**Product**
A tethered, wheeled pipe inspection crawler with a camera and lamps, for sewers and culverts.

**Who needs it, and why**
Survey contractors must see joints, cracks and side connections without sending people in. Their crews lower it into a manhole, drive it from a van and pull it back by its cable.

**Use**
- Pipes from 300 mm bore. Camera height set by hand, on the pipe's centre line in 300 to 400 mm pipes.
- View ahead, and square onto the wall all round, with an upright picture and no need to unwind.
- At least 12 m/min in a 300 mm pipe.
- Pulls 80 N of cable drag at a friction of 0.6.
- Can be steered back on course on flat culvert floors.
- Passes over 40 mm debris.

**Size and mass**
- At most 700 mm long with the cable plug fitted, to turn in a manhole.
- At most 20 kg.

**Loads and environment**
- Recovery by the cable: 1000 N. Lowering point: 500 N.
- Sewage, grit and grease; IP68. Leak tests: main housing 3.4 bar, camera space 1 bar.

**Fits our existing reel**
- Cable 6.5 mm, 19-way plug for an M20 × 1.5 bulkhead socket.
- 48 V, 115 W at most; RS-485 and balanced video.

**Service**
- Camera and lamps come off as one unit with hand tools.

**Business**
- 120 a year.
- Works cost aim: €7,000.
- We are a small-batch machine shop. No single tool may cost over €3,000, and two fitters do all assembly.

---

## What the pipe and the cable ask

80 N of pull at a friction of 0.6 needs 80 / (0.6 × 9.81) = 13.6 kg on the wheels. The limit is 20 kg, so mass is useful up to a point. I aim at 15.7 kg, which grips with 92 N.

The other cases are a jammed wheel, 1000 N on the tow point, 500 N on the lowering point, 3.4 bar in the housing and 1 bar in the camera space.

## Six wheels, two motors

With six 150 mm wheels at 161.5 mm spacing, the middle pair sits almost under the centre of gravity, and goes on driving when an end pair crosses an open joint. Four wheels would leave one pair, at an end.

| Drive | At the brief's limits | Verdict |
|---|---|---|
| A motor in line with each wheel | Two 100 mm motors end to end don't fit in the 164 mm between the tyres. Six sharing 7 N m give 78 N with one wheel off the ground | Loses |
| One motor and steered wheels | Needs steering joints through the seals | Loses |
| One motor a side, wheels chained together | Full side torque reaches whichever wheel grips; steers by skidding | Chosen |

Each side needs 0.6 × 77 N × 0.075 m = 3.5 N m to slip its wheels, which is the drive's rating; its peak is 7 N m. A 74:1 gearbox and a 2:1 bevel pair make 148:1. At 4700 rpm the wheels turn at 31.8 rpm, or 15 m/min on the flat.

The motors lie lengthwise, one ahead of the middle axle and one behind. Two bearings in each motor bracket carry the bevel pinion, so the gearbox shaft gives torque alone.

Two 06B chains a side run from the middle axle. With all 7 N m in one chain the pull is 7 / 0.0154 = 454 N. Ten-tooth sprockets keep the plates 1.5 mm above the floor; twelve teeth would cut 1.5 mm into it. The centres are just under 17 pitches, so the endless chains go on slack. Acetal rails and shoes take up that slack, and shims under the shoes take up wear.

## A body that is also ballast

The body holds about 0.8 litre of metal: 3.3 outside, less 2.3 for the bay and 0.2 for the reliefs. That is 6.7 kg in brass and 2.1 kg in aluminium. Aluminium would bring the crawler down to 11.1 kg and its pull to 65 N (13.1 kg and 77 N by the mass as drawn), so the body is brass.

Milling it from a solid 124 × 466 × 61 mm block means buying 30 kg of brass. A cored sand casting, milled where things fit, is meant to serve the cost aim, and a simple pattern the tool limit.

At 3.4 bar the lid is pushed up by 0.34 × 44,300 mm² = 15 kN. Twenty-eight M4 screws take 540 N each. The 5 mm floor, as a clamped strip 102 mm wide, sees 0.34 × 102² / (2 × 5²) = 71 MPa. Sand-cast CC754S yields at about 80 MPa, which a 4.7 mm floor would reach, so the casting's least thickness must be fixed, or the floor thickened, before release.

## Axles that go in from outside

Each axle runs in two 12 × 24 × 6 bearings in a brass cartridge, bolted on from outside. Two four-lobed seals run on a ground track, behind a greased labyrinth. A shim sets each cartridge's end float. A hexagon drives each wheel, and one M5 screw holds it.

## Finding the centre line

The tyre's 24 mm outer shoulder rides on the pipe wall. The pipe's centre then lies 118 mm above the tyres' lowest line in a 300 mm pipe, and 179 mm above it in a 400 mm pipe. The camera axis must cover that span.

A single arm would tilt the camera as it rises. A parallelogram of 150 mm links keeps it level. Over 40 degrees it rises 150 × (sin 32° + sin 8°) = 100 mm, from 90 to 190 mm.

Hand setting is allowed, so two knobs clamp the links. The carrier, about 2.3 kg, asks 2.3 × 9.81 × 0.15 = 3.4 N m. Six disc springs, nested in three pairs, keep 440 N under each released knob. Grease can bring the friction down to 0.1, and they still drag with 2 × 2 × 440 × 0.035 × 0.1 = 6.2 N m, so the camera stays up. Stacked singly and let back by a whole turn, they would keep 220 N, which leaves 3.1 N m, and the carrier could sink onto a hand. A lock nut lets each knob back by half a turn and must be set with care, since a whole turn would leave the pairs almost slack. The cost is a stiffer lift: at a dry friction of 0.15 the drag is 9.2 N m, and raising the carrier takes (3.4 + 9.2) / 0.15 = 84 N.

## Looking sideways without a moving seal

An exposed pan head needs rotary seals in grit. I put both axes under a fixed clear dome, so every camera seal is static. The lens swings about the dome's centre.

| Axis | Needed | Drive gives |
|---|---|---|
| Roll, endless | 0.18 kg, 20 mm off axis: 0.035 N m | 0.2 N m, through 18:60 teeth |
| Swing, 90° each way | The same bound: 0.035 N m | 0.1 N m, through 18:42:36 teeth |

A slip ring allows endless roll. An accelerometer gives the upright zero, and a stop pin gives the swing's.

A dome mould would break the tool limit and could mark the window. The dome is cut from polycarbonate rod and polished. A welded stainless guard stands 3 mm ahead of it.

## Materials and processes at 120 a year

| Pieces | Material | Process and what it asks |
|---|---|---|
| Body | Brass CC754S | Sand cast, resin-sealed, milled; drafted reliefs |
| Lid, brackets, bearing block, camera mount, fork, cradle, light bar | Aluminium 6061-T6 | Milled; corner radii for cutters |
| Side plates, links, mount cover, light bar face | Aluminium 6061-T6 | Laser-cut; holes finished in jigs |
| Shield, shoe shims | Aluminium 5052-H32 | Laser-cut; shield bent twice |
| Camera housing, head shell, hubs, drive flanges, bezels, ties | Aluminium 6061-T6 | Turned; most then drilled, milled or broached |
| Axles | Stainless 316 | Turned, milled, ground |
| Cartridges, spacers, spindle, small gears | Brass C360 | Turned; teeth hobbed |
| Sprockets | 42CrMo4 | Turned, milled, broached |
| Swing gear, trunnion | Steel C45 | Turned; gear hobbed |
| Tyres | Nitrile rubber | Compression-moulded onto the hubs |
| Chain guides, shoes, lens shroud | Acetal | Milled or turned |
| Dome | Polycarbonate | Turned, polished |
| Guard | Stainless 304 | Turned, laser-cut, TIG-welded |
| Five boards | FR4 | Etched, placed |

Motors, bevel gears, chains, bearings, seals, connectors, slip ring, imager, lamp LEDs and fasteners are bought.

## Cable, leads and recovery

A mesh grip on the cable is shackled to an M10 tow eye, so the plug carries no pull. For a pull at 45° DIN 580 allows an M8 eye 95 kg, or 0.93 kN, which is too little for the 1000 N; it allows an M10 eye 170 kg, or 1.67 kN. The eye's ring is 10 mm thick, so the shackle has a 12 mm jaw. A 14 mm boss keeps the eye's thread out of the bay. Inside, a sheet shield keeps leads off the chains. The camera cable is 125 mm long, for plugs 109 mm apart at full lift. The swinging leads lie in loops behind the cradle.

The drive board limits each motor to 1 A: 2 × 48 W, plus 12 W for the 12 V side, is 108 W.

## Building it, and getting back in

1. Bearing block, chain guides and motors go into the body.
2. A comb holds chains, sprockets and crown wheels on their axes while the axles are pushed through.
3. Shoes, shield, boards and lid follow.
4. Side plates and links go on, then the finished camera and lamp carrier, then the wheels.

To remove the carrier, raise it clear of the wheels, unplug it and take out four shoulder screws. Taking up chain wear takes longer: middle and rear wheels, carrier, links and pivot plates come off first, then the lid and shield.

## Check against the brief

| Target | Verdict |
|---|---|
| 300 mm pipe | Met; 216 mm wide and 194.5 mm high when folded |
| Centre line, 300 to 400 mm | Met; needs 118 to 179 mm, has 90 to 190 mm |
| View | Met; endless roll, 90° each way, though four 6 mm guard bars cross the side view |
| 12 m/min | Met at 4700 rpm; 13.7 m/min in 300 mm, where the tyre rolls on a 69 mm radius. Losing over 12% of that speed to voltage drop would miss it, so the buyer must give the cable's resistance |
| 80 N pull | Met by calculation, 92 N |
| Heading | To be tested; the 323 mm wheelbase is long for the 168 mm between the tyres' contact lines, so turns scrub. The turning moment under cable drag must be worked out first, and the middle wheels made slightly larger, to unload the end pairs, if it falls short; the wheels stand too close to shorten the wheelbase much |
| 40 mm debris | Met between the wheels, with 48 mm under the guard; climbing it with a wheel is to be tested, after a sum of the grip it takes |
| 700 mm long | Met; 631 mm with plug |
| 20 kg | Met by estimate, 15.7 kg; the pieces as drawn add up to about 17.7 kg, which takes 3.9 N m a side to slip, within the drive's peak |
| 1000 N recovery | Met by rating: eye 2.26 kN for a straight pull and 1.67 kN at 45°, grip 1.2 kN. A steep pull is still to be tested; beyond 45° the eye's maker must confirm 1000 N, or it needs a swivel eye or a guide for the cable |
| 500 N lowering | Met; eye 1.37 kN |
| IP68, 3.4 and 1 bar | To be tested; the buyer must give IP68's depth and time |
| Sewage | Not shown; brass can corrode the aluminium lid and side plates where their anodising is damaged, so insulation between them must be chosen |
| Reel interface | Met in size: 6.5 mm cable, 19 ways, M20 × 1.5; RS-485 and balanced video have a pair each. The buyer must give the pin-out |
| 48 V, 115 W | 108 W before losses; to be tested. Losses must be summed, and the 1 A limit lowered if they pass 7 W |
| Carrier off as one unit | Met; one plug and four screws, with a hex key |
| 120 a year | Suits casting, machining and laser cutting; hours for two fitters are still to be worked out |
| €7,000; €3,000 a tool | Not costed; the cast body and machined dome are meant to serve them. Parts, pattern and tyre mould must be priced |

Trade-offs, the first two still open:
- The tow eye sits 34 mm off centre, beside the plug, so recovery pulls the crawler askew. It must move to the centre unless the buyer agrees.
- There is no friction brake. Shorted motors slow it, but it may creep on a steep slope. I must ask for the steepest, and add motor brakes if it creeps there.
- Liquid threadlocker cracks polycarbonate, so screws near the dome use a nylon patch.
- The mount's cover opens only after the light bar comes off.

design.py (build123d, millimetres) builds the pieces and their assembly, and ends with product, the parts list, where each made piece names the folder of its shop programs. Its other words: bodies: what moves as one, the first standing still; joins: how the copies of a body hold; joints: a tree, each at 0 in the pose drawn; stops: copies that meet at the end of a range; loops: pins that close a linkage; couples: gears, screws, belts and cables; rolls: how it runs on the floor; cables: drawn only; order: each copy with the way it comes from, and how far; show: about six seconds of the product at work; along: threaded on before the wire is fixed; yearly: how many are made in a year; spec: the ratings, loads, sizes and flows of such a product; drives: what moves each axis; tools: tool points with their payload. Part 1 of 4:

FILE: design.py
"""Six-wheeled pipe inspection crawler. It drives toward -y; its left is +x; the front axle lies at y = 0."""

from math import acos, atan, cos, degrees, hypot, pi, radians, sin, tan

from build123d import *


# ---------------------------------------------------------------- sizes

RIGHT, LEFT = SIDES = (-1, 1)

# ISO metric threads and screws, by size
PITCH = {1.6: 0.35, 2: 0.4, 2.5: 0.45, 3: 0.5, 4: 0.7, 5: 0.8, 6: 1, 8: 1.25, 10: 1.5, 12: 1.5, 20: 1.5}
TAP_DRILL = {1.6: 1.25, 2: 1.6, 2.5: 2.05, 3: 2.5, 4: 3.3, 5: 4.2, 6: 5, 8: 6.8, 10: 8.5, 12: 10.5, 20: 18.5}
CLEAR = {1.6: 1.8, 2: 2.4, 2.5: 2.9, 3: 3.4, 4: 4.5, 5: 5.5, 6: 6.6}
CLOSE = {3: 3.2, 4: 4.3}  # clearance holes of the fine series
COUNTERBORE = {1.6: 3.4, 2: 4.2, 3: 6.2}
COUNTERSINK = 2.24  # ISO 10642 head, in screw diameters
CAP_HEAD = {1.6: (3, 1.5), 2: (3.8, 1.5), 2.5: (4.5, 2), 3: (5.5, 2.5), 4: (7, 3)}  # diameter, key
BUTTON_HEAD = {3: (5.7, 1.65, 2), 4: (7.6, 2.2, 2.5), 5: (9.5, 2.75, 3), 6: (10.5, 3.3, 4)}  # diameter, height, key
LEAD_IN = 0.5
EDGE_BREAK = 0.3  # on cut edges that a hand meets; those of body and lid are drawn square
PRESS, SLIDE, BOND_GAP = 0.01, 0.02, 0.02  # a pressed bearing's or dowel's interference; a sliding shaft's play; the room for retaining compound, a side
CORD, CORD_GROOVE, CORD_DEPTH = 2, 2.7, 1.5  # the lid's seal
THIN_CORD, THIN_GROOVE, THIN_DEPTH = 1.5, 2.1, 1.15  # the small seals
BOARD_T = 1.6
DOWEL_D, DOWEL_L, DOWEL_PLAY = 3, 8, 0.05  # every dowel is pressed half into one piece, and slides into the other

# Ball bearings: bore, outside, width, inner ring's shoulder, outer ring's shoulder
AXLE_BEARING = (12, 24, 6, 15.8, 21)  # 6901
BEVEL_BEARING = (12, 21, 5, 14.8, 18.5)  # 6801
ROLL_BEARING = (10, 19, 5, 12.9, 17)  # 6800
SWING_BEARING = (4, 9, 4, 5.6, 7.6)  # 684
AXLE_CLIP, ROLL_CLIP = (9, 18.5, 1.1), (9.6, 13.2, 1)  # DIN 6799 and DIN 471: groove, outside, thickness

# Chain ISO 606 06B-1, at the greatest width over its pins, and its sprockets
CHAIN_PITCH, CHAIN_ROLLER, CHAIN_INSIDE, CHAIN_PLATE, CHAIN_W = 9.525, 6.35, 5.72, 8.2, 13.5
CHAIN_SPAN, SPROCKET_TEETH = 17, 10
SPROCKET_R = CHAIN_PITCH / 2 / sin(pi / SPROCKET_TEETH)
SPROCKET_TIP, SPROCKET_SEAT, SPROCKET_FACE, SPROCKET_HUB, SPROCKET_L, SPROCKET_LEAD_IN = 34.6, 3.25, 5.2, 18, 16, 0.8
TEETH_FROM = (CHAIN_W - SPROCKET_FACE) / 2  # the chain lies within the hub's length, so that a loop can be lowered past its neighbours
TEETH_TO = TEETH_FROM + SPROCKET_FACE

# Wheels
WHEEL_D, TYRE_W, TYRE_SHOULDER, TYRE_EDGE = 150, 26, 24, 2
GROOVES, GROOVE_W, GROOVE_DEPTH, GROOVE_RUN_OUT = 24, 3, 2.5, 55
HUB_D, HUB_RIM, HUB_DISC, HUB_PILOT, HUB_EDGE = 95, 3, 5, 1.5, 1
WHEEL_FACE = 108
WHEEL_BACK = WHEEL_FACE - TYRE_W
WHEEL_SCREWS = [(0, s * 17) for s in SIDES]
FLANGE_D, FLANGE_T, FLANGE_HUB, FLANGE_L, WHEEL_HEX = 44, 7, 27, 13, 10
HEX_PLAY = 0.1  # off the axle's flats, so that every broached flange slides onto every milled hexagon
AXLE_Z = WHEEL_D / 2
WHEELBASE = 161.5  # a little under 17 pitches, so that the chains go on slack
FRONT_Y, MIDDLE_Y, REAR_Y = AXLES = [k * WHEELBASE for k in range(3)]

# Body
BODY_X, BODY_FRONT, BODY_REAR, BODY_BOTTOM, BODY_TOP, BODY_CORNER = 62, -26, 424, 49, 110, 3
NOSE_X, NOSE_T = 48, 2
RIM_W, RIM_H, WALL, FRONT_WALL, FLOOR_T, BAY_CORNER = 11, 12, 5, 5, 5, 6.5
BAY_X, BAY_FRONT, FLOOR_Z, RIM_Z = BODY_X - RIM_W, BODY_FRONT + FRONT_WALL, BODY_BOTTOM + FLOOR_T, BODY_TOP - RIM_H
CHAIN_CORNER_D, CHAIN_CORNER_IN = 8, 3.7  # the bay's front corners are drilled out, so that the chains' plates pass them 1.3 clear
CHAIN_CORNERS = [(s * (BAY_X - CHAIN_CORNER_IN), BAY_FRONT + CHAIN_CORNER_IN) for s in SIDES]
NOTCH_X, NOTCH_Y, NOTCH_Z, NOTCH_WALL = 28, 16, 66, 5.5
SEAT_PAD, RELIEF_CORNER, RELIEF_DRAFT = 25, 4, 1.2  # the reliefs keep the casting's skin
RELIEFS = [(FRONT_Y + SEAT_PAD, MIDDLE_Y - SEAT_PAD), (MIDDLE_Y + SEAT_PAD, REAR_Y - SEAT_PAD), (REAR_Y + SEAT_PAD, BODY_REAR - RIM_W)]
PAD_Z = 58.5
SEAL_LINE = 2.5
LID_X, LID_T, LID_SPIGOT, LID_PLAY, RIB_W = BODY_X - 0.5, 4, 3, 0.2, 5
DECK_X, DECK_FRONT, DECK_REAR, DECK_TOP, DECK_WALL, DECK_CORNER, DECK_CHAMFER = 47, 125, 408, 126, 3.5, 12, 2
LID_TOP = BODY_TOP + LID_T
SPINE_X, SPINE_TOP, SPINE_REAR = 52, LID_TOP + 2, 413  # keeps the lid flat on its seal between the rows of screws
LID_PITCH = 36
LID_ROWS = [-15 + LID_PITCH * k for k in range(13)]
LID_SCREWS = [(s * 58, y) for s in SIDES for y in LID_ROWS] + [(s * 20, BODY_REAR - 4) for s in SIDES]
RIBS = LID_ROWS[5:-1]  # across the deck's hollow, from screw to screw
LIFTING_EYE_AT, LID_SOCKET_AT = (0, RIBS[0], DECK_TOP), (22, RIBS[1] + LID_PITCH / 2, DECK_TOP)  # the eye is over the centre of gravity
SOCKET_AT, VALVE_AT = (0, BODY_REAR, 93), (-32, BODY_REAR, 93)
SOCKET_FLAT, SOCKET_PLAY, SOCKET_NUT_T = 5.2, 0.1, 3  # the camera socket's flat lies in a D hole, which points its elbow plug ahead
LIFTING_EYE, TOW_EYE = (8, 13, 20, 18.5, 20, 8), (10, 17, 25, 23, 25, 10)  # DIN 580: thread, shank, boss, ring's centre, bore and thickness
TOW_BOSS_L = 14
EYE_AT = (34, BODY_REAR + TOW_BOSS_L, 93)
REAR_RELIEF_X, REAR_RELIEF_Z = 44, 77

# A mesh grip on the tether is shackled to the tow eye, and takes all its pull; from there to the plug the tether lies slack
TETHER_D, TETHER_DROOP = 6.5, 18
SHACKLE_D, SHACKLE_JAW, SHACKLE_L = 6, 12, 22
GRIP_ROPE, GRIP_EYE_L, GRIP_EYE_W, GRIP_FERRULE, GRIP_D, GRIP_MOUTH, GRIP_L = 2.5, 50, 16, 12, 8.5, 140, 100
GRIP_OFFSET = (GRIP_D + GRIP_ROPE) / 2 - 0.5

# Axles and cartridges, by distance from the centre plane
AXLE_D, AXLE_COLLAR, AXLE_END = AXLE_BEARING[0], 15, WHEEL_FACE - HUB_DISC
INNER_BEARING_X, OUTER_BEARING_X = 52.5, 72
AXLE_SHIM_T, AXLE_FLOAT = 0.3, 0.15  # each cartridge is gauged, and takes the shim of 0.1 to 0.5 that leaves its bearings 0.1 to 0.2 of end float
AXLE_SHIM_X = OUTER_BEARING_X + AXLE_BEARING[2] + AXLE_FLOAT
CARTRIDGE_SHOULDER = AXLE_SHIM_X + AXLE_SHIM_T
SPROCKET_X = [INNER_BEARING_X - SPROCKET_L, INNER_BEARING_X - 2 * SPROCKET_L]  # front loop, rear loop
CHAIN_X = [x + (TEETH_FROM + TEETH_TO) / 2 for x in SPROCKET_X]
CROWN_X, CENTRE_WEB = 8, 1
CLIP_ROOM = 0.1  # between each axle's clip and its hubs, so that the clip goes in whatever their lengths
CLIP_X = [x - CLIP_ROOM for x in (SPROCKET_X[0], CROWN_X, SPROCKET_X[1])]  # the clip's face toward the hubs
AXLE_TAILS, AXLE_LEAD_IN = [3.5, CLIP_X[1] - CENTRE_WEB / 2, 3.5], 1  # the middle axle runs on into the centre bearing
TAIL_ROOM_X = CLIP_X[0] - AXLE_TAILS[0] - 0.7  # the notch's walls are spot-faced for the front axles' ends
HEX_BLANK, SEAL_RAMP = 11.3, 0.9  # the hexagon passes through the seals untouched, and a ramp of 20 degrees opens them
KEY_W, KEY_PLAY, KEY_SUNK, KEYWAY_TO, KEY_L, LONG_KEY_L = 4, 0.05, 2.5, 7.8, 12, 40  # DIN 6885, sliding fit in the hubs
KEY_X = [SPROCKET_X[0] + SPROCKET_L / 2, (CROWN_X + INNER_BEARING_X) / 2, SPROCKET_X[1] + SPROCKET_L / 2]
CARTRIDGE_D, CARTRIDGE_FLANGE, CARTRIDGE_T, CARTRIDGE_CIRCLE = 30, 48, 4, 40
CARTRIDGE_X, CARTRIDGE_END, CARTRIDGE_RING_X, CARTRIDGE_BORE = 52.7, 89, 58, 12.3
LABYRINTH_D, LABYRINTH_L, LABYRINTH_GAP = 22, 7, 0.3  # the drive flange's skirt turns round the cartridge's nose; the gap is packed with grease
CARTRIDGE_SCREWS = [(a * CARTRIDGE_CIRCLE / 8**0.5, b * CARTRIDGE_CIRCLE / 8**0.5) for a in SIDES for b in SIDES]
QUAD_RING, QUAD_GROOVE_D, QUAD_GROOVE_W, QUAD_X = 1.78, 15.1, 2.2, (82, 86)

# Wheel drive
BEVEL_MODULE, PINION_TEETH, CROWN_TEETH, BEVEL_FACE = 1.25, 16, 32, 7
MOTOR_X, MOTOR_D, MOTOR_L, GEARBOX_L, MOTOR_SHAFT, MOTOR_SHAFT_L, MOTOR_PILOT, MOTOR_FLAT = 2, 32, 100, 38, 8, 20, 21, 3
MOTOR_SCREWS = [(a * 26 / 8**0.5, b * 26 / 8**0.5) for a in SIDES for b in SIDES]
MOTOR_FACE, BRACKET_FACE, PINION_BEARINGS, SHIM_T = 39.5, 22.5, (22.5, 32), 0.3  # from the middle axle; the shim sets the mesh
PINION_BACK, PINION_SCREW = PINION_BEARINGS[1] + BEVEL_BEARING[2], (sum(PINION_BEARINGS) + BEVEL_BEARING[2]) / 2
BRACKET_X, BRACKET_T, BRACKET_EAR, BRACKET_HEAD_X, BRACKET_SCREW_X, BRACKET_DOWEL_X, BRACKET_ACCESS = 19.5, MOTOR_FACE - BRACKET_FACE, 93.5, 11.5, 15.8, 8, 3.5
BRACKET_Y = {side: MIDDLE_Y - side * (MOTOR_FACE - BRACKET_T / 2) for side in SIDES}
BLOCK_X, BLOCK_Y, BLOCK_TOP, BLOCK_FOOT_Y, BLOCK_FOOT_T, BLOCK_SCREW_Y, BLOCK_DOWEL_Y = BEVEL_BEARING[2] + CENTRE_WEB / 2, 12.8, 88, 22, 3, 17.5, 9


def lean(links):
    """The angle at which so many links at each end of a run take up its slack."""
    return acos(1 - (CHAIN_SPAN - WHEELBASE / CHAIN_PITCH) / (2 * links))


# Chain guides: the lower run lies on a rail, clear of the floor, and a shoe presses the upper run down.
# Shims moved from under the shoe to over it take up wear, 1 % of the chain's length in all.
LOWER_LEAN, UPPER_LEAN, CHAIN_PLAY = 4, 7, 0.05
RAIL_TOP = AXLE_Z - SPROCKET_R + LOWER_LEAN * CHAIN_PITCH * sin(lean(LOWER_LEAN)) - CHAIN_PLATE / 2 - CHAIN_PLAY
SHOE_Z = AXLE_Z + SPROCKET_R - UPPER_LEAN * CHAIN_PITCH * sin(lean(UPPER_LEAN)) + CHAIN_PLATE / 2 + CHAIN_PLAY
GUIDE_L, GUIDE_W, GUIDE_PAD, GUIDE_REACH, GUIDE_SCREW_Y, GUIDE_RAMP, RAIL_L, SHOE_T = 28, 14, 10, 17.5, 8, 1.5, 84, 9.5
GUIDE_TIP = GUIDE_REACH + CHAIN_W / 2  # from the screws to the far side of the chain
SHOE_SHIMS, SHOE_SHIM_T = 4, 3
GUIDE_TOP = SHOE_Z - SHOE_SHIMS * SHOE_SHIM_T
GUIDES = [(s * (CHAIN_X[k] + way * GUIDE_REACH), AXLES[k] + WHEELBASE / 2, -s * way) for s in SIDES for k, way in ((0, -1), (1, 1))]  # x, y, toward its chain

# The shield that keeps the leads off the drive, and its dirt off the boards
SHIELD_T, SHIELD_BEND, SHIELD_X, SHIELD_FRONT, SHIELD_REAR, SHIELD_Z, SHIELD_LIP = 1, 1.5, BAY_X - 0.5, 50, 346, 101.5, 6
SHIELD_DROP = SHIELD_Z - FLOOR_Z - 0.3
SHIELD_SCREW_X, SHIELD_HOLE, SHIELD_HOLE_AT = 7.5, 16, (-MOTOR_X, MIDDLE_Y + MOTOR_FACE + MOTOR_L - 6)

# Boards in the rear bay
STACK_Y, POST_D, STANDOFF_L = 378, 9, 22
STACK_SCREWS = [(a * 33, b * 17) for a in SIDES for b in SIDES]
DRIVE_BOARD, CONTROL_BOARD = (98, 60), (76, 46)
CONTROL_Z = PAD_Z + BOARD_T + STANDOFF_L

# Lift: a parallelogram, drawn folded
LINK_L, LINK_W, LINK_T, LINK_SLOPE, LIFT_RANGE = 150, 14, 6, 8, 40
LOWER_PIN, UPPER_PIN = (108, 125), (130, 146)  # y, z on the carrier
LOWER_PIVOT, UPPER_PIVOT = [(y + LINK_L * cos(radians(LINK_SLOPE)), z + LINK_L * sin(radians(LINK_SLOPE))) for y, z in (LOWER_PIN, UPPER_PIN)]
PLATE_T, BUSH_D, BUSH_FLANGE, BUSH_T, PIN_D, LINK_PLAY = 5, 8, 12, 1, 6, 0.1
LINK_X = BODY_X - BUSH_T - LINK_T
TIE_D, TIE_AT, TIE_FLATS, TIE_FLAT_L = 10, 12, 8, 12
# Under each knob lie six disc springs in three nested pairs, 4.05 high when free. A nut on the stud lets it back by half a turn, which leaves 440 N on them: even when greasy the lift drags with 6.2 N m, and stays up.
CLAMP_AT, CLAMP_SLOT, CLAMP_WASHER_T, CLAMP_SPRINGS_T, CLAMP_STUD, CLAMP_RELEASE = 35, 6.4, 1.6, 3, 25, 0.5
PLATE_OUTLINE = [(210, RIM_Z), (300, RIM_Z), (287, 175), (221, 175), (210, 146)]
PLATE_SCREWS = [(y + LID_PITCH / 2, RIM_Z + RIM_H / 2) for y in LID_ROWS[6:9]]  # between the lid's screws
PLATE_DOWELS = [(y, RIM_Z + RIM_H / 2) for y in (228, 282)]
REST_PADS, REST_PAD_D, REST_PAD_H = [(s * 42, 10) for s in SIDES], 12, 5

# Camera: s is measured forward from the mount's face
CAMERA_Y, CAMERA_Z = -30, 90
HOUSING_D, BULKHEAD_T, HOUSING_BORE, SPIGOT_D, SPIGOT_END, SHELL_SEAT, HOUSING_END = 77, 8, 59, 64.8, 26, 62, 29
LOCK_GROOVE_D, LOCK_GROOVE_W, LOCK_S, LOCK_MOUTH, LOCK_ANGLES = 74, 3.1, 4, 4.6, (50, 170, 290)
DOME_RING_S, DOME_RING_D = 22.5, 62
BOSS_D, BOSS_L, HORN_L, HORN_GAP = 28.5, 13, 5, 17.5
CAMERA_SCREWS = [(a * 22.5, 6 + b * 17.5) for a in SIDES for b in SIDES]
CAMERA_DOWELS = [(s * 17, 6 + s * 22.5) for s in SIDES]
SHELL_D, SHELL_L = 64, 12
DOME_BORE, DOME_WALL, DOME_FLANGE, DOME_FLANGE_T, DOME_ROOT, DOME_LEAD_IN, DOME_CENTRE = 65.1, 2.5, 76.6, 3, 0.8, 2, 53
GUARD_D, GUARD_BORE, GUARD_BAND, COLLAR_L, COLLAR_BORE, GUARD_L, GUARD_RING_L = 84, 77, 7, 23, 70.8, 91, 5
COLLAR_STEP_D, COLLAR_STEP = 73.5, 1
BAR_W, BAR_TIP, BAR_ANGLES = 6, 1, (57, 123, 213, 327)

# Roll and swing drives
MODULE, BACKLASH, GEAR_FACE = 0.5, 0.05, 2.5
MICRO_TEETH, ROLL_TEETH, IDLER_TEETH, SWING_TEETH = 18, 60, 42, 36
MICRO_W, MICRO_H, MICRO_L, MICRO_SHAFT, MICRO_FLAT, MICRO_SHAFT_L, MICRO_SCREW_X, MICRO_WALL = 12, 10, 28, 3, 1, 10, 4.5, 2  # N20
PINION_AT = 7.2  # from the small motor's face
ROLL_MOTOR_Y, ROLL_MOTOR_S, ROLL_POCKET = MODULE * (MICRO_TEETH + ROLL_TEETH) / 2, 1.5, 16
SPINDLE_BORE = 8  # the slip ring's 12-way JST SH plug passes it lengthwise; with its wires folded beside it, it needs 6.8
SPINDLE_TAIL, ROLL_GEAR_S, FORK_S, SPINDLE_PILOT, ROLL_GROOVE_W = 11, 8.5, 12, 2, 1.1
FORK_SCREWS = [(s * 10, 0) for s in SIDES]
SLIP_D, SLIP_L, SLIP_FLANGE, SLIP_FLANGE_T, SLIP_SCREW_X, ROTOR_D, ROTOR_L, SLEEVE_L = 12.5, 19, 28, 2, 11.9, 5, 9, 6
FORK_D, FORK_BASE, FORK_IN, FORK_OUT, FORK_WALL_W, FORK_WALL_H, FORK_ARM = 56, 3, 18, 22.5, 28, 16.5, 12
FORK_PIVOT, SWING_MOTOR_X = DOME_CENTRE - FORK_S, 15.5
FORK_BOARD_D, FORK_BOARD_X, FORK_BOARD_TOP, FORK_BOSS_D, FORK_BOSS_H = 55, 15, -5.5, 5, 1
FORK_BOARD_SCREWS = [(s * 8, -22) for s in SIDES]
IDLER_Z = FORK_PIVOT - MODULE * (IDLER_TEETH + SWING_TEETH) / 2
SWING_MOTOR_ANGLE, SWING_MOTOR_R = 35, MODULE * (MICRO_TEETH + IDLER_TEETH) / 2
SWING_MOTOR = (SWING_MOTOR_R * sin(radians(SWING_MOTOR_ANGLE)), IDLER_Z - SWING_MOTOR_R * cos(radians(SWING_MOTOR_ANGLE)))  # y, z on the fork
GEAR_GAP, TRUNNION_L, TRUNNION_FLAT, IDLER_PIN = 0.2, 12, 1.5, 3
CRADLE_X, CRADLE_R, CRADLE_FRONT, CRADLE_BOSS, CRADLE_SCREW_X = 17.5, 14, 6, 8.5, 13
CRADLE_BACK, STOP_FLANGE_T = 7, 4.5  # its back is cut away beside the stop groove, so that the leads leave near the swing axis and have room for their loops
STOP_R, STOP_PIN, STOP_ANGLE, STOP_DEPTH, SWING_RANGE = 9.5, 2, 92, 1.7, 90
IMAGER_D, IMAGER_L, IMAGER_FLAT, LENS_D, LENS_FRONT = 18, 12, 8.4, 14, 25
GROMMET_D, GROMMET_FREE_D, GROMMET_BORE, GROMMET_L = 6, 6.3, 2.5, 3.3  # the imager's plug passes the hole
LEAD_CLAMP, LEAD_CLAMP_X, LEAD_CLAMP_Y = 4, -11, -5  # takes the pull of the LED ring's leads
LED_BOARD_D, LED_BOARD_W, LED_BOARD_BORE, LED_COUNT, LED_R = 51, 44, 14.5, 15, 18.5
SHROUD_D, SHROUD_L, SHROUD_NOSE, SHROUD_GRIP = 29, 14, 6, 4
SHROUD_SCREWS = [(s * 8, s * 8) for s in SIDES]

# Camera mount
TONGUE_X, TONGUE_REAR, TONGUE_BOTTOM, TONGUE_NOSE = 27, 11, 68, 5
MOUNT_FRONT, MOUNT_REAR, MOUNT_BOTTOM, MOUNT_TOP, MOUNT_CORNER, COVER_T = -16, 54, LID_TOP + REST_PAD_H, 137, 5.5, 5
COVER_NOSE = 4
WELL_D, WELL_Z, WELL_END, WELL_RING, WELL_WAY, WELL_WAY_Y, CAMERA_SCREW_GRIP = 41, CAMERA_Z + 6, 8, 45, 9, 2, 20
POCKET_X, POCKET_FRONT, POCKET_REAR, POCKET_Z, LEDGE_X, LEDGE_Z, SMALL_SEAL_LINE = 44, -7, 45, 121, 35, 125, 2.3
MOUNT_Y, PORT_Z = (MOUNT_FRONT + MOUNT_REAR) / 2, 128.5
MOUNT_SOCKET_AT, MOUNT_VALVE_AT = [(s * LID_SOCKET_AT[0], MOUNT_REAR, PORT_Z) for s in (LEFT, RIGHT)]
COVER_SCREWS = [(a * 54, b * 27) for a in SIDES for b in SIDES]
MOUNT_SCREWS = [(MOUNT_Y + s * 16, 128) for s in SIDES]
MOUNT_DOWELS = [(MOUNT_Y + s * 26, 125) for s in SIDES]
HEAD_BOARD, HEAD_BOARD_Y = (86, 32), 23
HEAD_BOARD_SCREWS = [(a * 39.5, b * 12) for a in SIDES for b in SIDES]
LEAD_D, LAMP_SOCKET_AT, LAMP_SOCKET_PITCH = 2.5, (-33, MOUNT_FRONT, PORT_Z), 0.5

# Light bar: its own x is across, y up from the lamps' axes, z forward from its rear face
LAMP_X, LAMP_Z, BARREL_R, BAR_REAR, BAR_L, FACE_T = 47.5, 168.5, 21.5, 44, 75, 2
FIN_PITCH, FIN_W, TOP_FINS, FIN_TOP, LOW_FINS, ARCH_Y, FIN_LOW, ARCH_SLOPE, SHOULDER_SLOPE = 10, 5.5, 8, 26, 4, -7.5, -11.5, 27, 15
ARCH_X, SHOULDER_X = [(count + 1) * FIN_PITCH / 2 - FIN_W / 2 for count in (LOW_FINS, TOP_FINS)]
RING_GROOVES, RING_GROOVE_W, RING_GROOVE_R, RING_CUTTER, RING_ARC = [4.5 + 6 * k for k in range(5)], 3, 19, 32, (-100, 75)
PLUG_Z, PLUG_SEAT_X, PLUG_SEAT_D, PLUG_BORE = 42, 64, 12.5, 23
BEZEL_D, BEZEL_BORE, BEZEL_T, BEZEL_GRIP, BEZEL_STEP_D, BEZEL_STEP = 41, 27, 3.5, 1.5, 29.5, 1.5
BEZEL_SCREWS = [(17.3 * cos(radians(a)), 17.3 * sin(radians(a))) for a in range(30, 390, 60)]
GLASS_D, GLASS_T, GLASS_SEAT, GLASS_DEPTH, GLASS_RING, LAMP_BORE, LAMP_DEPTH = 30, 4, 30.4, 5.5, 26, 24, 19
CUSHION_T, CUSHION_SQUEEZE = 3, 0.7  # the cushion holds the glass down on its seat whatever its thickness
REFLECTOR_D, REFLECTOR_H = 23, 11.5  # stands on the LED's board, 0.5 clear of the bore and 0.4 of the glass
STAR_D, STAR_SCREW_Y, WIRE_HOLE, WIRE_AT = 20, 8, 2.8, (39.5, 6.5)
ROOM_L, ROOM_H, ROOM_Y, ROOM_DEPTH, LEAD_EXIT, GLAND_SEAT, GLAND_L = 92, 18, 7, 48, (-FIN_PITCH, 40), 12, 9
LAMP_BRACKET_T, LAMP_BRACKET_SCREW_Y = 12, 8
LAMP_SCREWS = [(s * x, y) for s in SIDES for x, y in ((57, 0), (45, -13))]

# Cheeks
CHEEK_SHOULDER, CHEEK_BLEND = 73, 50
CHEEK_OUTLINE = [(MOUNT_FRONT, 117), (117, 117), (139, 140), (139, 154), (104, 166), (CHEEK_SHOULDER, 184), (BAR_REAR, 184), (BAR_REAR, MOUNT_TOP + COVER_T), (MOUNT_FRONT, MOUNT_TOP + COVER_T)]
CHEEK_TIE = (99, 159)
CHEEK_SCREWS = [*MOUNT_SCREWS, *[(BAR_REAR + LAMP_BRACKET_T / 2, LAMP_Z + s * LAMP_BRACKET_SCREW_Y) for s in SIDES], CHEEK_TIE]

# Blind threads: size, length of thread, length of hole; those drilled in a jig end in the drill's point, but are drawn flat
LID_THREAD, CARTRIDGE_THREAD, PLATE_THREAD, EYE_THREAD, TOW_THREAD = (4, 7.5, 9), (4, 7.1, 8.2), (5, 6.3, 7.6), (8, 15, 17), (10, 18.5, 21)
BRACKET_THREAD, FLOOR_THREAD, AXLE_THREAD, END_THREAD = (4, 6.2, 7.4), (3, 6, 7), (5, 12.5, 15), (4, 8.5, 10.5)
CAMERA_THREAD, COVER_THREAD, LEDGE_THREAD, SMALL_THREAD = (3, 6, 7), (3, 6, 7.5), (2.5, 4.2, 5), (2, 5.5, 6.5)

UP = (Align.CENTER, Align.CENTER, Align.MIN)
DOWN = (Align.CENTER, Align.CENTER, Align.MAX)
FLIP = Rot(180, 0, 0)


# ---------------------------------------------------------------- features that many pieces share


def polar(r, angle):
    return r * cos(radians(angle)), r * sin(radians(angle))


def turned(*points):
    """The half section of a turned piece, from (diameter, z) or (diameter, z, chamfer)."""
    spots, corners = [Vector(p[0] / 2, p[1]) for p in points], []
    for k, point in enumerate(points):
        near = spots[k - 1], spots[(k + 1) % len(spots)]
        corners += [spots[k] + (n - spots[k]).normalized() * point[2] for n in near] if len(point) > 2 else [spots[k]]
    with BuildSketch(Plane.XZ) as section:
        with BuildLine():
            Polyline(corners, close=True)
        make_face()
    return section.sketch


def mouths(points, normal):
    """Places for holes that open toward normal."""
    return Locations(*[Plane(point, z_dir=normal) for point in points])


def at_z(points, z):
    return [(x, y, z) for x, y in points]


def at_x(points, x):
    return [(x, y, z) for y, z in points]


class Thread(BasePartObject):
    """A blind tapped hole."""

    def __init__(self, size, length, hole):
        with BuildPart() as cutter:
            Cylinder(size / 2, length, align=DOWN)
            Cylinder(TAP_DRILL[size] / 2, hole, align=DOWN)
        super().__init__(cutter.part, mode=Mode.SUBTRACT)


class Bore(BasePartObject):
    """A flat-bottomed hole, with a lead-in or a countersink if mouth is given."""

    def __init__(self, d, depth, mouth=0):
        with BuildPart() as cutter:
            revolve(turned((0, 0), *([(d + 2 * mouth, 0), (d, -mouth)] if mouth else [(d, 0)]), (d, -depth), (0, -depth)), Axis.Z)
        super().__init__(cutter.part, mode=Mode.SUBTRACT)


class Countersunk(Bore):
    def __init__(self, size, depth):
        super().__init__(CLEAR[size], depth, (COUNTERSINK * size - CLEAR[size]) / 2)


class DowelSeat(Bore):
    def __init__(self):
        super().__init__(DOWEL_D - PRESS, DOWEL_L / 2 + 1, 0.3)


class DowelHole(Bore):
    def __init__(self):
        super().__init__(DOWEL_D + DOWEL_PLAY, DOWEL_L / 2 + 0.5, 0.3)


class Keyway(BasePartObject):
    """A hub's keyway on +x, DIN 6885."""

    def __init__(self, length):
        super().__init__(Solid.make_box(KEYWAY_TO, KEY_W + KEY_PLAY, length, Plane((0, -(KEY_W + KEY_PLAY) / 2, 0))), mode=Mode.SUBTRACT)


def hexagon(key, z=0):
    with BuildSketch(Plane.XY.offset(z)) as section:
        RegularPolygon(key / 2, 6, major_radius=False)
    return section.sketch


def flank(module, teeth, backlash):
    """(radius, half the tooth's angle) along a 20 degree involute, from root to tip."""
    pitch = module * teeth / 2
    base, root, tip = pitch * cos(radians(20)), pitch - 1.25 * module, pitch + module
    involute = lambda r: tan(acos(min(base / r, 1))) - acos(min(base / r, 1))
    return [(r, (pi * module / 2 - backlash) / (2 * pitch) + involute(pitch) - involute(r)) for r in (root, pitch - 0.1 * module, tip)]


def tooth(module, teeth, backlash, sunk):
    """One tooth on +x, its foot sunk into the wheel."""
    side = [(r * cos(a), r * sin(a)) for r, a in flank(module, teeth, backlash)]
    other = [(x, -y) for x, y in side]
    with BuildSketch() as shape:
        with BuildLine():
            ThreePointArc(*other)
            Line(other[2], side[2])
            ThreePointArc(*side[::-1])
            Polyline(side[0], (side[0][0] - sunk, side[0][1]), (side[0][0] - sunk, other[0][1]), other[0])
        make_face()
    return shape.sketch


def spur_outline(teeth, z=0):
    one = tooth(MODULE, teeth, BACKLASH, MODULE)
    with BuildSketch(Plane.XY.offset(z)) as outline:
        Circle(MODULE * (teeth / 2 - 1.25))
        with PolarLocations(0, teeth):
            add(one)
    return outline.sketch


def meshing(teeth, mate_teeth, mate_turn, direction):
    """The turn at which a gear meshes; direction leads from its mate to it."""
    return direction + 180 - (180 - (direction - mate_turn) * mate_teeth) / teeth


def seal_groove(path, width):
    """The face of a groove; path(grow) gives the outline that it follows."""
    with BuildSketch() as groove:
        add(path(width / 2))
        add(path(-width / 2), mode=Mode.SUBTRACT)
    return groove.sketch


# ---------------------------------------------------------------- body


def notched(half, front, rear, notch_x, notch_y, corner, notch_corner):
    """A plan with the camera's notch in its front."""
    with BuildSketch() as plan:
        with Locations((0, (front + rear) / 2)):
            Rectangle(2 * half, rear - front)
        with Locations((0, front)):
            Rectangle(2 * notch_x, 2 * (notch_y - front), mode=Mode.SUBTRACT)
        fillet(plan.vertices().filter_by_position(Axis.Y, notch_y - 0.1, notch_y + 0.1), notch_corner)
        fillet(plan.vertices().group_by(Axis.Y)[0] + plan.vertices().group_by(Axis.Y)[-1], corner)
    return plan.sketch


def body_plan(half=BODY_X):
    return notched(half, BODY_FRONT, BODY_REAR, NOTCH_X, NOTCH_Y, BODY_CORNER, BAY_CORNER)


def bay_plan(grow=0, corner=BAY_CORNER, front=BAY_FRONT):
    return notched(BAY_X + grow, front - grow, BODY_REAR - RIM_W + grow, NOTCH_X + NOTCH_WALL - grow, NOTCH_Y + NOTCH_WALL - grow, corner + grow, BAY_CORNER + NOTCH_WALL - grow)


def lid_seal_path(grow=0):
    return bay_plan(SEAL_LINE + grow, corner=CHAIN_CORNER_IN)


BRACKET_SCREWS = [(s * BRACKET_SCREW_X, y) for y in BRACKET_Y.values() for s in SIDES]
BRACKET_DOWELS = [(s * BRACKET_DOWEL_X, y) for y in BRACKET_Y.values() for s in SIDES] + [(0, MIDDLE_Y + s * BLOCK_DOWEL_Y) for s in SIDES]
BLOCK_SCREWS = [(0, MIDDLE_Y + s * BLOCK_SCREW_Y) for s in SIDES]
SHIELD_SCREWS = [(s * SHIELD_SCREW_X, y) for y in BRACKET_Y.values() for s in SIDES]
GUIDE_SCREWS = [(x, y + s * GUIDE_SCREW_Y) for x, y, _ in GUIDES for s in SIDES]
POSTS = [(x, STACK_Y + y) for x, y in STACK_SCREWS]
AXLE_SEATS = [(y, AXLE_Z) for y in AXLES]
SEAT_SCREWS = [(y + a, AXLE_Z + b) for y in AXLES for a, b in CARTRIDGE_SCREWS]


def reliefs(below=0):
    """The cast hollows in the sides and the rear wall, open to the underside; below carries them on downward."""
    grow, reach = below * tan(radians(RELIEF_DRAFT)), 2 * RIM_W
    sides = [((s * (BAY_X + WALL + reach / 2), (start + end) / 2), reach, end - start, RIM_Z) for s in SIDES for start, end in RELIEFS]
    hollows = []
    for at, width, length, top in [*sides, ((0, BODY_REAR - RIM_W + WALL + reach / 2), 2 * REAR_RELIEF_X, reach, REAR_RELIEF_Z)]:
        with BuildPart(mode=Mode.PRIVATE) as hollow:
            with BuildSketch(Plane.XY.offset(BODY_BOTTOM - below)), Locations(at):
                RectangleRounded(width + 2 * grow, length + 2 * grow, RELIEF_CORNER + 2 + grow)
            extrude(amount=top - BODY_BOTTOM + below, taper=RELIEF_DRAFT)
            fillet(hollow.edges().group_by(Axis.Z)[-1], RELIEF_CORNER)
        hollows.append(hollow.part)
    return hollows


def make_body():
    hollows = reliefs(1)
    with BuildPart() as body:
        with BuildSketch(Plane.XY.offset(BODY_BOTTOM)):
            add(body_plan())
        extrude(amount=BODY_TOP - BODY_BOTTOM)
        # the raised nose, and the floor of the notch behind it
        with Locations((0, BODY_FRONT - NOSE_T, BODY_BOTTOM)):
            Box(2 * NOSE_X, NOSE_T + BODY_CORNER, RIM_Z - BODY_BOTTOM, align=(Align.CENTER, Align.MIN, Align.MIN))
            Box(2 * NOSE_X, NOTCH_Y - BODY_FRONT + NOSE_T + 1, NOTCH_Z - BODY_BOTTOM, align=(Align.CENTER, Align.MIN, Align.MIN))
        with Locations((0, BODY_FRONT, NOTCH_Z)):
            Box(2 * NOTCH_X, 4 * BODY_CORNER, BODY_TOP, align=UP, mode=Mode.SUBTRACT)
        # the sealed bay, and its floor between the pads that carry brackets, guides and boards
        with BuildSketch(Plane.XY.offset(PAD_Z)):
            add(bay_plan())
        extrude(amount=BODY_TOP, mode=Mode.SUBTRACT)
        with BuildSketch(Plane.XY.offset(FLOOR_Z)) as floor:
            add(bay_plan())
            with Locations(*[(0, y) for y in BRACKET_Y.values()]):
                RectangleRounded(2 * BRACKET_X, BRACKET_T + 2, 2, mode=Mode.SUBTRACT)
            with Locations((0, MIDDLE_Y)):
                Rectangle(2 * BLOCK_X + 1, 2 * MOTOR_FACE, mode=Mode.SUBTRACT)
            for x, y, _ in GUIDES:
                to_wall = GUIDE_PAD if abs(x) > CHAIN_X[0] else 0
                with Locations((x + to_wall / 2 * x / abs(x), y)):
                    RectangleRounded(GUIDE_PAD + to_wall, GUIDE_L, 2, mode=Mode.SUBTRACT)
            with Locations(*POSTS):
                Circle(POST_D / 2, mode=Mode.SUBTRACT)
            fillet([v for v in floor.vertices() if abs(v.X) > BAY_X - 0.1 and MIDDLE_Y < v.Y < REAR_Y or abs(v.X) < BLOCK_X + 1 and abs(v.Y - MIDDLE_Y) < BRACKET_FACE], BAY_CORNER)
        extrude(amount=PAD_Z - FLOOR_Z, mode=Mode.SUBTRACT)
        with Locations(*at_z(CHAIN_CORNERS, BODY_TOP)):
            Bore(CHAIN_CORNER_D, BODY_TOP - FLOOR_Z)
        with BuildSketch(Plane.XY.offset(BODY_TOP)):
            add(seal_groove(lid_seal_path, CORD_GROOVE))
        extrude(amount=-CORD_DEPTH, mode=Mode.SUBTRACT)
        add(hollows, mode=Mode.SUBTRACT)
        for side in SIDES:
            with mouths(at_x(AXLE_SEATS, side * BODY_X), (side, 0, 0)):
                Bore(CARTRIDGE_D, BODY_X - INNER_BEARING_X, LEAD_IN)
                Bore(AXLE_BEARING[4], RIM_W)
            with mouths(at_x(AXLE_SEATS[:1], side * BODY_X), (side, 0, 0)):
                Bore(AXLE_BEARING[4], BODY_X - TAIL_ROOM_X)
            with mouths(at_x(SEAT_SCREWS, side * BODY_X), (side, 0, 0)):
                Thread(*CARTRIDGE_THREAD)
            with mouths(at_x(PLATE_SCREWS, side * BODY_X), (side, 0, 0)):
                Thread(*PLATE_THREAD)
            with mouths(at_x(PLATE_DOWELS, side * BODY_X), (side, 0, 0)):
                DowelSeat()
        with Locations(*at_z(LID_SCREWS, BODY_TOP)):
            Thread(*LID_THREAD)
        with Locations(*at_z(BRACKET_SCREWS + GUIDE_SCREWS, PAD_Z)):
            Thread(*BRACKET_THREAD)
        with Locations(*at_z(BLOCK_SCREWS + POSTS, PAD_Z)):
            Thread(*FLOOR_THREAD)
        with Locations(*at_z(BRACKET_DOWELS, PAD_Z)):
            DowelSeat()
        # the rear wall's ports, and a boss that keeps the tow eye's thread out of the bay
        with mouths([SOCKET_AT], (0, 1, 0)):
            Bore(20, RIM_W)  # M20 x 1.5
        with mouths([VALVE_AT], (0, 1, 0)):
            Bore(8, RIM_W)  # M8
        with mouths([EYE_AT], (0, 1, 0)):
            Cylinder(TOW_EYE[2] / 2, TOW_BOSS_L, align=DOWN)
            Thread(*TOW_THREAD)
    return body.part


def socket_hole():
    """The D hole for the camera socket's M12 x 1.5 shank, flat on +y."""
    with BuildSketch() as hole:
        Circle(6 + SOCKET_PLAY)
        with Locations((0, SOCKET_FLAT + SOCKET_PLAY)):
            Rectangle(12, 12, align=(Align.CENTER, Align.MIN), mode=Mode.SUBTRACT)
    return hole.sketch


def make_lid():
    with BuildPart() as lid:
        with BuildSketch(Plane.XY.offset(BODY_TOP)):
            add(body_plan(LID_X))
        extrude(amount=LID_T)
        with BuildSketch(Plane.XY.offset(BODY_TOP)):
            add(bay_plan(-LID_PLAY))
        extrude(amount=-LID_SPIGOT)
        chamfer(lid.edges().group_by(Axis.Z)[0], LEAD_IN)
        with BuildSketch(Plane.XY.offset(LID_TOP)) as spine:
            with Locations((0, SPINE_REAR)):
                Rectangle(2 * SPINE_X, 2 * SPINE_REAR, align=(Align.CENTER, Align.MAX))
            fillet(spine.vertices().group_by(Axis.Y)[-1], DECK_CORNER + SPINE_X - DECK_X)
            add(body_plan(), mode=Mode.INTERSECT)
        extrude(amount=SPINE_TOP - LID_TOP)
        with Locations(*at_z(REST_PADS, SPINE_TOP)):
            Bore(REST_PAD_D + 1, SPINE_TOP - LID_TOP)
        # the raised deck, hollow between its ribs
        with BuildSketch(Plane.XY.offset(LID_TOP)), Locations((0, (DECK_FRONT + DECK_REAR) / 2)):
            RectangleRounded(2 * DECK_X, DECK_REAR - DECK_FRONT, DECK_CORNER)
        extrude(amount=DECK_TOP - LID_TOP)
        chamfer(lid.edges().group_by(Axis.Z)[-1], DECK_CHAMFER)
        with BuildSketch(Plane.XY.offset(DECK_TOP - LID_T)) as hollows:
            with Locations((0, (DECK_FRONT + DECK_REAR) / 2)):
                Rectangle(2 * (DECK_X - DECK_WALL), DECK_REAR - DECK_FRONT - 2 * DECK_WALL)
            with Locations(*[(0, y) for y in RIBS]):
                Rectangle(2 * DECK_X, RIB_W, mode=Mode.SUBTRACT)
            with Locations(LIFTING_EYE_AT[:2]):
                Circle(LIFTING_EYE[2] / 2, mode=Mode.SUBTRACT)
            fillet(hollows.vertices(), DECK_CORNER - DECK_WALL)
        extrude(amount=-DECK_TOP, mode=Mode.SUBTRACT)
        with Locations(*at_z(LID_SCREWS, LID_TOP)):
            Bore(CLEAR[4], LID_T)
        with BuildSketch(Plane(LID_SOCKET_AT)):
            add(socket_hole())
        extrude(amount=-LID_T, mode=Mode.SUBTRACT)
        chamfer(lid.faces().sort_by(Axis.Z)[-1].inner_wires()[0].edges(), 0.3)
        with Locations(LIFTING_EYE_AT):
            Thread(*EYE_THREAD)
    return lid.part


# ---------------------------------------------------------------- wheel drive


def make_cartridge():
    """Carries one axle's two bearings and two seals. z = 0 is the flange's face on the body."""
    start, end, ring = CARTRIDGE_X - BODY_X, CARTRIDGE_END - BODY_X, CARTRIDGE_RING_X - BODY_X
    spigot, seat, shoulder = CARTRIDGE_D - 0.03, AXLE_BEARING[1], CARTRIDGE_SHOULDER - BODY_X
    with BuildPart() as cartridge:
        revolve(turned((seat, start, 0.3), (spigot, start, LEAD_IN), (spigot, 0), (CARTRIDGE_FLANGE, 0), (CARTRIDGE_FLANGE, CARTRIDGE_T, LEAD_IN), (CARTRIDGE_D, CARTRIDGE_T),
                       (CARTRIDGE_D, end - LABYRINTH_L, LEAD_IN), (LABYRINTH_D, end - LABYRINTH_L), (LABYRINTH_D, end, LEAD_IN), (CARTRIDGE_BORE, end, 0.3), (CARTRIDGE_BORE, shoulder + 1), (AXLE_BEARING[4], shoulder + 1), (AXLE_BEARING[4], shoulder), (seat, shoulder)), Axis.Z)
        with BuildSketch(Plane.XY.offset(ring)):
            Circle(CARTRIDGE_D / 2)
            Circle(CARTRIDGE_D / 2 - THIN_DEPTH, mode=Mode.SUBTRACT)
        extrude(amount=THIN_GROOVE / 2, both=True, mode=Mode.SUBTRACT)
        with Locations(*[(0, 0, x - BODY_X) for x in QUAD_X]):
            Cylinder(QUAD_GROOVE_D / 2, QUAD_GROOVE_W, mode=Mode.SUBTRACT)
        with Locations(*at_z(CARTRIDGE_SCREWS, CARTRIDGE_T)):
            Bore(CLEAR[4], CARTRIDGE_T)
    return cartridge.part


def axle_key(k):
    """Middle and length of the keyway of axle k, from its outer end."""
    return KEY_X[k] - AXLE_END, LONG_KEY_L if AXLES[k] == MIDDLE_Y else KEY_L


def axle_blank(k, stock=0):
    """stock is left on the diameter of the seals' track and the bearing seat beside it, for grinding."""
    clip, collar = CLIP_X[k] - AXLE_END, (INNER_BEARING_X + AXLE_BEARING[2] - AXLE_END, OUTER_BEARING_X - AXLE_END)
    groove, slide, seat, width = clip - AXLE_CLIP[2] - 0.05, AXLE_D - SLIDE, AXLE_D + PRESS, AXLE_BEARING[2]
    return turned((0, 0), (HEX_BLANK, 0, LEAD_IN), (HEX_BLANK, -FLANGE_L), (slide + stock, -FLANGE_L - SEAL_RAMP), (slide + stock, collar[1] + width), (seat + stock, collar[1] + width - LEAD_IN),
                  (seat + stock, collar[1]), (AXLE_COLLAR, collar[1]), (AXLE_COLLAR, collar[0]), (seat, collar[0]), (seat, collar[0] - width + LEAD_IN), (slide, collar[0] - width), (slide, clip), (AXLE_CLIP[0], clip),
                  (AXLE_CLIP[0], groove), (slide, groove), (slide, clip - AXLE_TAILS[k], AXLE_LEAD_IN), (0, clip - AXLE_TAILS[k]))


def axle(k):
    """z = 0 is the end that the wheel bears on; a hexagon there drives it."""
    middle, length = axle_key(k)
    with BuildPart() as shaft:
        revolve(axle_blank(k), Axis.Z)
        with BuildSketch():
            Circle(AXLE_D / 2)
            add(hexagon(WHEEL_HEX - HEX_PLAY), mode=Mode.SUBTRACT)
        extrude(amount=-FLANGE_L, mode=Mode.SUBTRACT)
        with BuildSketch(Plane.YZ.offset(AXLE_D / 2)), Locations((0, middle)):
            SlotOverall(length, KEY_W, rotation=90)
        extrude(amount=-KEY_SUNK, mode=Mode.SUBTRACT)
        Thread(*AXLE_THREAD)
    return shaft.part


def make_front_axle():
    return axle(0)


def make_middle_axle():
    return axle(1)


def make_rear_axle():
    return axle(2)


def sprocket_blank():
    return turned((AXLE_D, 0, SPROCKET_LEAD_IN), (SPROCKET_HUB, 0, 0.3), (SPROCKET_HUB, TEETH_FROM), (SPROCKET_TIP - 5, TEETH_FROM), (SPROCKET_TIP, TEETH_FROM + 0.7), (SPROCKET_TIP, TEETH_TO - 0.7),
                  (SPROCKET_TIP - 5, TEETH_TO), (SPROCKET_HUB, TEETH_TO), (SPROCKET_HUB, SPROCKET_L, 0.3), (AXLE_D, SPROCKET_L, SPROCKET_LEAD_IN))


def make_sprocket():
    roller, next_roller = Vector(SPROCKET_R, 0), Vector(polar(SPROCKET_R, 360 / SPROCKET_TEETH))
    reach = (roller - next_roller).normalized() * (CHAIN_PITCH - SPROCKET_SEAT)
    side = [next_roller + reach.rotate(Axis.Z, a) for a in (0, 19, 38)]
    other = [Vector(p.X, -p.Y) for p in side]
    with BuildSketch() as gap:
        with BuildLine():
            ThreePointArc(other[0], roller - (SPROCKET_SEAT, 0), side[0])
            ThreePointArc(*side)
            Line(side[2], other[2])
            ThreePointArc(*other[::-1])
        make_face()
    with BuildPart() as sprocket:
        revolve(sprocket_blank(), Axis.Z)
        with BuildSketch(), PolarLocations(0, SPROCKET_TEETH):
            add(gap.sketch)
        extrude(amount=TEETH_TO, mode=Mode.SUBTRACT)
        Keyway(SPROCKET_L)
    return sprocket.part


def make_axle_spacer():
    with BuildPart() as spacer:
        revolve(turned((AXLE_D + 0.1, 0, 0.3), (SPROCKET_HUB, 0, 0.3), (SPROCKET_HUB, SPROCKET_L, 0.3), (AXLE_D + 0.1, SPROCKET_L, 0.3)), Axis.Z)
    return spacer.part


BRACKET_AXIS, BRACKET_ACCESS_Y = AXLE_Z - PAD_Z, MOTOR_FACE - BRACKET_T / 2 - PINION_SCREW


def make_motor_bracket():
    """Stands on z = 0; the gearbox bears on its -y face. Its two bearings carry the bevel pinion, so that the gearbox gives torque alone."""
    height, ear = SHIELD_Z - PAD_Z, BRACKET_EAR - PAD_Z
    with BuildPart() as bracket:
        Box(2 * BRACKET_X, BRACKET_T, ear, align=UP)
        Box(2 * BRACKET_HEAD_X, BRACKET_T, height, align=UP)
        with mouths([(MOTOR_X, -BRACKET_T / 2, BRACKET_AXIS)], (0, -1, 0)):
            Bore(BEVEL_BEARING[1] - PRESS, MOTOR_FACE - PINION_BEARINGS[1], LEAD_IN)
            Bore(BEVEL_BEARING[4], BRACKET_T)
        with mouths([(MOTOR_X, BRACKET_T / 2, BRACKET_AXIS)], (0, 1, 0)):
            Bore(BEVEL_BEARING[1] - PRESS, BEVEL_BEARING[2], 0.3)
        with mouths([(MOTOR_X + a, -BRACKET_T / 2, BRACKET_AXIS + b) for a, b in MOTOR_SCREWS], (0, -1, 0)):
            Bore(CLOSE[3], BRACKET_T)
        with Locations((MOTOR_X, BRACKET_ACCESS_Y, height)):
            Bore(BRACKET_ACCESS, height - BRACKET_AXIS)  # to the pinion's set screw
        with Locations(*[(s * SHIELD_SCREW_X, 0, height) for s in SIDES]):
            Thread(*COVER_THREAD)
        with Locations(*[(s * BRACKET_SCREW_X, 0, ear) for s in SIDES]):
            Bore(CLOSE[4], ear)
        with mouths([(s * BRACKET_DOWEL_X, 0, 0) for s in SIDES], (0, 0, -1)):
            DowelHole()
    return bracket.part

def make_bearing_block():
    """Stands between the crown wheels, and carries the inner ends of both middle axles."""
    with BuildPart() as block:
        Box(2 * BLOCK_X, 2 * BLOCK_FOOT_Y, BLOCK_FOOT_T, align=UP)
        Box(2 * BLOCK_X, 2 * BLOCK_Y, BLOCK_TOP - PAD_Z, align=UP)
        for side in SIDES:
            with mouths([(side * BLOCK_X, 0, BRACKET_AXIS)], (side, 0, 0)):
                Bore(BEVEL_BEARING[1] - PRESS, BEVEL_BEARING[2], 0.3)
                Bore(BEVEL_BEARING[4], BLOCK_X)
        with Locations(*[(0, s * BLOCK_SCREW_Y, BLOCK_FOOT_T) for s in SIDES]):
            Countersunk(3, BLOCK_FOOT_T)
        with mouths([(0, s * BLOCK_DOWEL_Y, 0) for s in SIDES], (0, 0, -1)):
            DowelHole()
    return block.part


GUIDE_HOLES = [(0, s * GUIDE_SCREW_Y) for s in SIDES]
GUIDE_BACK, RAIL_BACK = -GUIDE_PAD / 2, GUIDE_PAD / 2 + 0.3
FROM_BACK = (Align.MIN, Align.CENTER, Align.MIN)


def make_chain_guide():
    """A post that stands on a pad at z = 0, and beside it, on the floor, the rail for the chain's lower run."""
    with BuildPart() as guide:
        with Locations((RAIL_BACK, 0, FLOOR_Z - PAD_Z)):
            Box(GUIDE_TIP - RAIL_BACK, RAIL_L, RAIL_TOP - FLOOR_Z, align=FROM_BACK)
        chamfer(guide.edges().group_by(Axis.Z)[-1].filter_by(Axis.X), GUIDE_RAMP)
        with Locations((GUIDE_BACK, 0, 0)):
            Box(GUIDE_W, GUIDE_L, GUIDE_TOP - PAD_Z, align=FROM_BACK)
        with Locations(*at_z(GUIDE_HOLES, GUIDE_TOP - PAD_Z)):
            Bore(CLEAR[4], GUIDE_TOP - PAD_Z)
    return guide.part


def make_chain_shoe():
    """Reaches from the post over the chain's upper run."""
    with BuildPart() as shoe:
        with Locations((GUIDE_BACK, 0, 0)):
            Box(GUIDE_TIP - GUIDE_BACK, GUIDE_L, SHOE_T, align=FROM_BACK)
        chamfer(shoe.edges().group_by(Axis.Z)[0].filter_by(Axis.X), GUIDE_RAMP)
        with Locations(*at_z(GUIDE_HOLES, SHOE_T)):
            Bore(CLEAR[4], SHOE_T)
    return shoe.part


def make_shoe_shim():
    with BuildPart() as shim:
        with BuildSketch():
            with Locations((GUIDE_BACK + GUIDE_W / 2, 0)):
                RectangleRounded(GUIDE_W, GUIDE_L, 1)
            with Locations(*GUIDE_HOLES):
                Circle(CLEAR[4] / 2, mode=Mode.SUBTRACT)
        extrude(amount=SHOE_SHIM_T)
    return shim.part


def make_drive_shield():
    """Lies on the motor brackets at z = 0. Its rear flange is the wall between chains and boards; the leads slide over its bent front edge."""
    with BuildPart() as shield:
        with BuildSketch(Plane.YZ) as section:
            Polygon((SHIELD_FRONT, SHIELD_T), (SHIELD_FRONT, -SHIELD_LIP), (SHIELD_FRONT + SHIELD_T, -SHIELD_LIP), (SHIELD_FRONT + SHIELD_T, 0),
                    (SHIELD_REAR - SHIELD_T, 0), (SHIELD_REAR - SHIELD_T, -SHIELD_DROP), (SHIELD_REAR, -SHIELD_DROP), (SHIELD_REAR, SHIELD_T), align=None)
            fillet(section.vertices().group_by(Axis.Y)[-2], SHIELD_BEND)
            fillet(section.vertices().group_by(Axis.Y)[-1], SHIELD_BEND + SHIELD_T)
        extrude(amount=SHIELD_X, both=True)
        with Locations(*at_z(SHIELD_SCREWS, SHIELD_T)):
            Bore(CLEAR[3], SHIELD_T)
        with Locations((*SHIELD_HOLE_AT, SHIELD_T)):
            Bore(SHIELD_HOLE, SHIELD_T)
    return shield.part


def flange_blank():
    """z = 0 lies 1 mm off the cartridge's nose; the skirt reaches back over it."""
    skirt, rim = LABYRINTH_D + 2 * LABYRINTH_GAP, FLANGE_D - 0.06
    return turned((WHEEL_HEX - 0.2, 0, 1), (skirt, 0), (skirt, -LABYRINTH_L, LEAD_IN), (FLANGE_HUB, -LABYRINTH_L, 0.3), (FLANGE_HUB, FLANGE_L - FLANGE_T), (rim, FLANGE_L - FLANGE_T, LEAD_IN), (rim, FLANGE_L, LEAD_IN),
                  (WHEEL_HEX - 0.2, FLANGE_L))


def make_drive_flange():
    with BuildPart() as flange:
        revolve(flange_blank(), Axis.Z)
        extrude(hexagon(WHEEL_HEX + SLIDE), FLANGE_L, mode=Mode.SUBTRACT)
        with Locations(*at_z(WHEEL_SCREWS, FLANGE_L)):
            Bore(4, FLANGE_T)  # M4
    return flange.part


def hub_blank():
    seat = TYRE_W - HUB_DISC
    return turned((0, seat), (FLANGE_D, seat), (FLANGE_D, seat - HUB_PILOT, 0.3), (HUB_D - 2 * HUB_RIM, seat - HUB_PILOT), (HUB_D - 2 * HUB_RIM, 0, LEAD_IN), (HUB_D, 0), (HUB_D, TYRE_W, HUB_EDGE), (0, TYRE_W))


def make_wheel_hub():
    with BuildPart() as hub:
        revolve(hub_blank(), Axis.Z)
        with Locations((0, 0, TYRE_W)):
            Countersunk(5, HUB_DISC)
        with Locations(*at_z(WHEEL_SCREWS, TYRE_W)):
            Countersunk(4, HUB_DISC)
    return hub.part


def make_tyre():
    """A quarter-round shoulder lies against the pipe's wall; the grooves run over it and fade on the side."""
    tread, centre, floor = WHEEL_D / 2, Vector(WHEEL_D / 2 - TYRE_SHOULDER, TYRE_EDGE), TYRE_SHOULDER - GROOVE_DEPTH
    fade = centre + polar(floor, GROOVE_RUN_OUT)
    out = fade + polar(TYRE_SHOULDER / 2, GROOVE_RUN_OUT + 90)
    with BuildPart() as groove:
        with BuildSketch(Plane.XZ):
            with BuildLine():
                CenterArc(centre, floor, 0, GROOVE_RUN_OUT)
                Polyline(fade, out, (tread + 1, out.Y), (tread + 1, -1), (centre.X + floor, -1), centre + (floor, 0))
            make_face()
        extrude(amount=GROOVE_W / 2, both=True)
    with BuildPart() as tyre:
        with BuildSketch(Plane.XZ):
            with BuildLine():
                CenterArc(centre, TYRE_SHOULDER, 0, 90)
                Polyline((centre.X, TYRE_W), (HUB_D / 2, TYRE_W), (HUB_D / 2, 0), (tread - TYRE_EDGE, 0))
                CenterArc((tread - TYRE_EDGE, TYRE_EDGE), TYRE_EDGE, -90, 90)
            make_face()
        revolve(axis=Axis.Z)
        with PolarLocations(0, GROOVES):
            add(groove.part, mode=Mode.SUBTRACT)
    return tyre.part


# ---------------------------------------------------------------- lift; the plates' own x and y are the crawler's y and z


def reamed(bushes, dowels):
    """The reamed holes of a side plate, as (place, diameter)."""
    return [(at, BUSH_D) for at in bushes] + [(at, DOWEL_D + DOWEL_PLAY) for at in dowels]


PLATE_BORES, CHEEK_BORES = reamed([LOWER_PIVOT, UPPER_PIVOT], PLATE_DOWELS), reamed([LOWER_PIN, UPPER_PIN], MOUNT_DOWELS)


def make_pivot_plate():
    spare = degrees((CLAMP_SLOT - 6) / 2 / CLAMP_AT)  # the clamp screw meets the slot's ends at the ends of the range
    with BuildPart() as plate:
        with BuildSketch() as outline:
            Polygon(*PLATE_OUTLINE, align=None)
            fillet(outline.vertices(), 6)
            SlotArc(Edge.make_circle(CLAMP_AT, Plane(LOWER_PIVOT), 180 + LINK_SLOPE - LIFT_RANGE + spare, 180 + LINK_SLOPE - spare), CLAMP_SLOT, mode=Mode.SUBTRACT)
        extrude(amount=PLATE_T)
        for at, d in PLATE_BORES:  # a lead-in on both faces, since it serves either side
            with Locations(Pos(*at, PLATE_T), Pos(*at) * FLIP):
                Bore(d, PLATE_T, 0.3)
        with Locations(*at_z(PLATE_SCREWS, PLATE_T)):
            Bore(CLEAR[5], PLATE_T)
    return plate.part
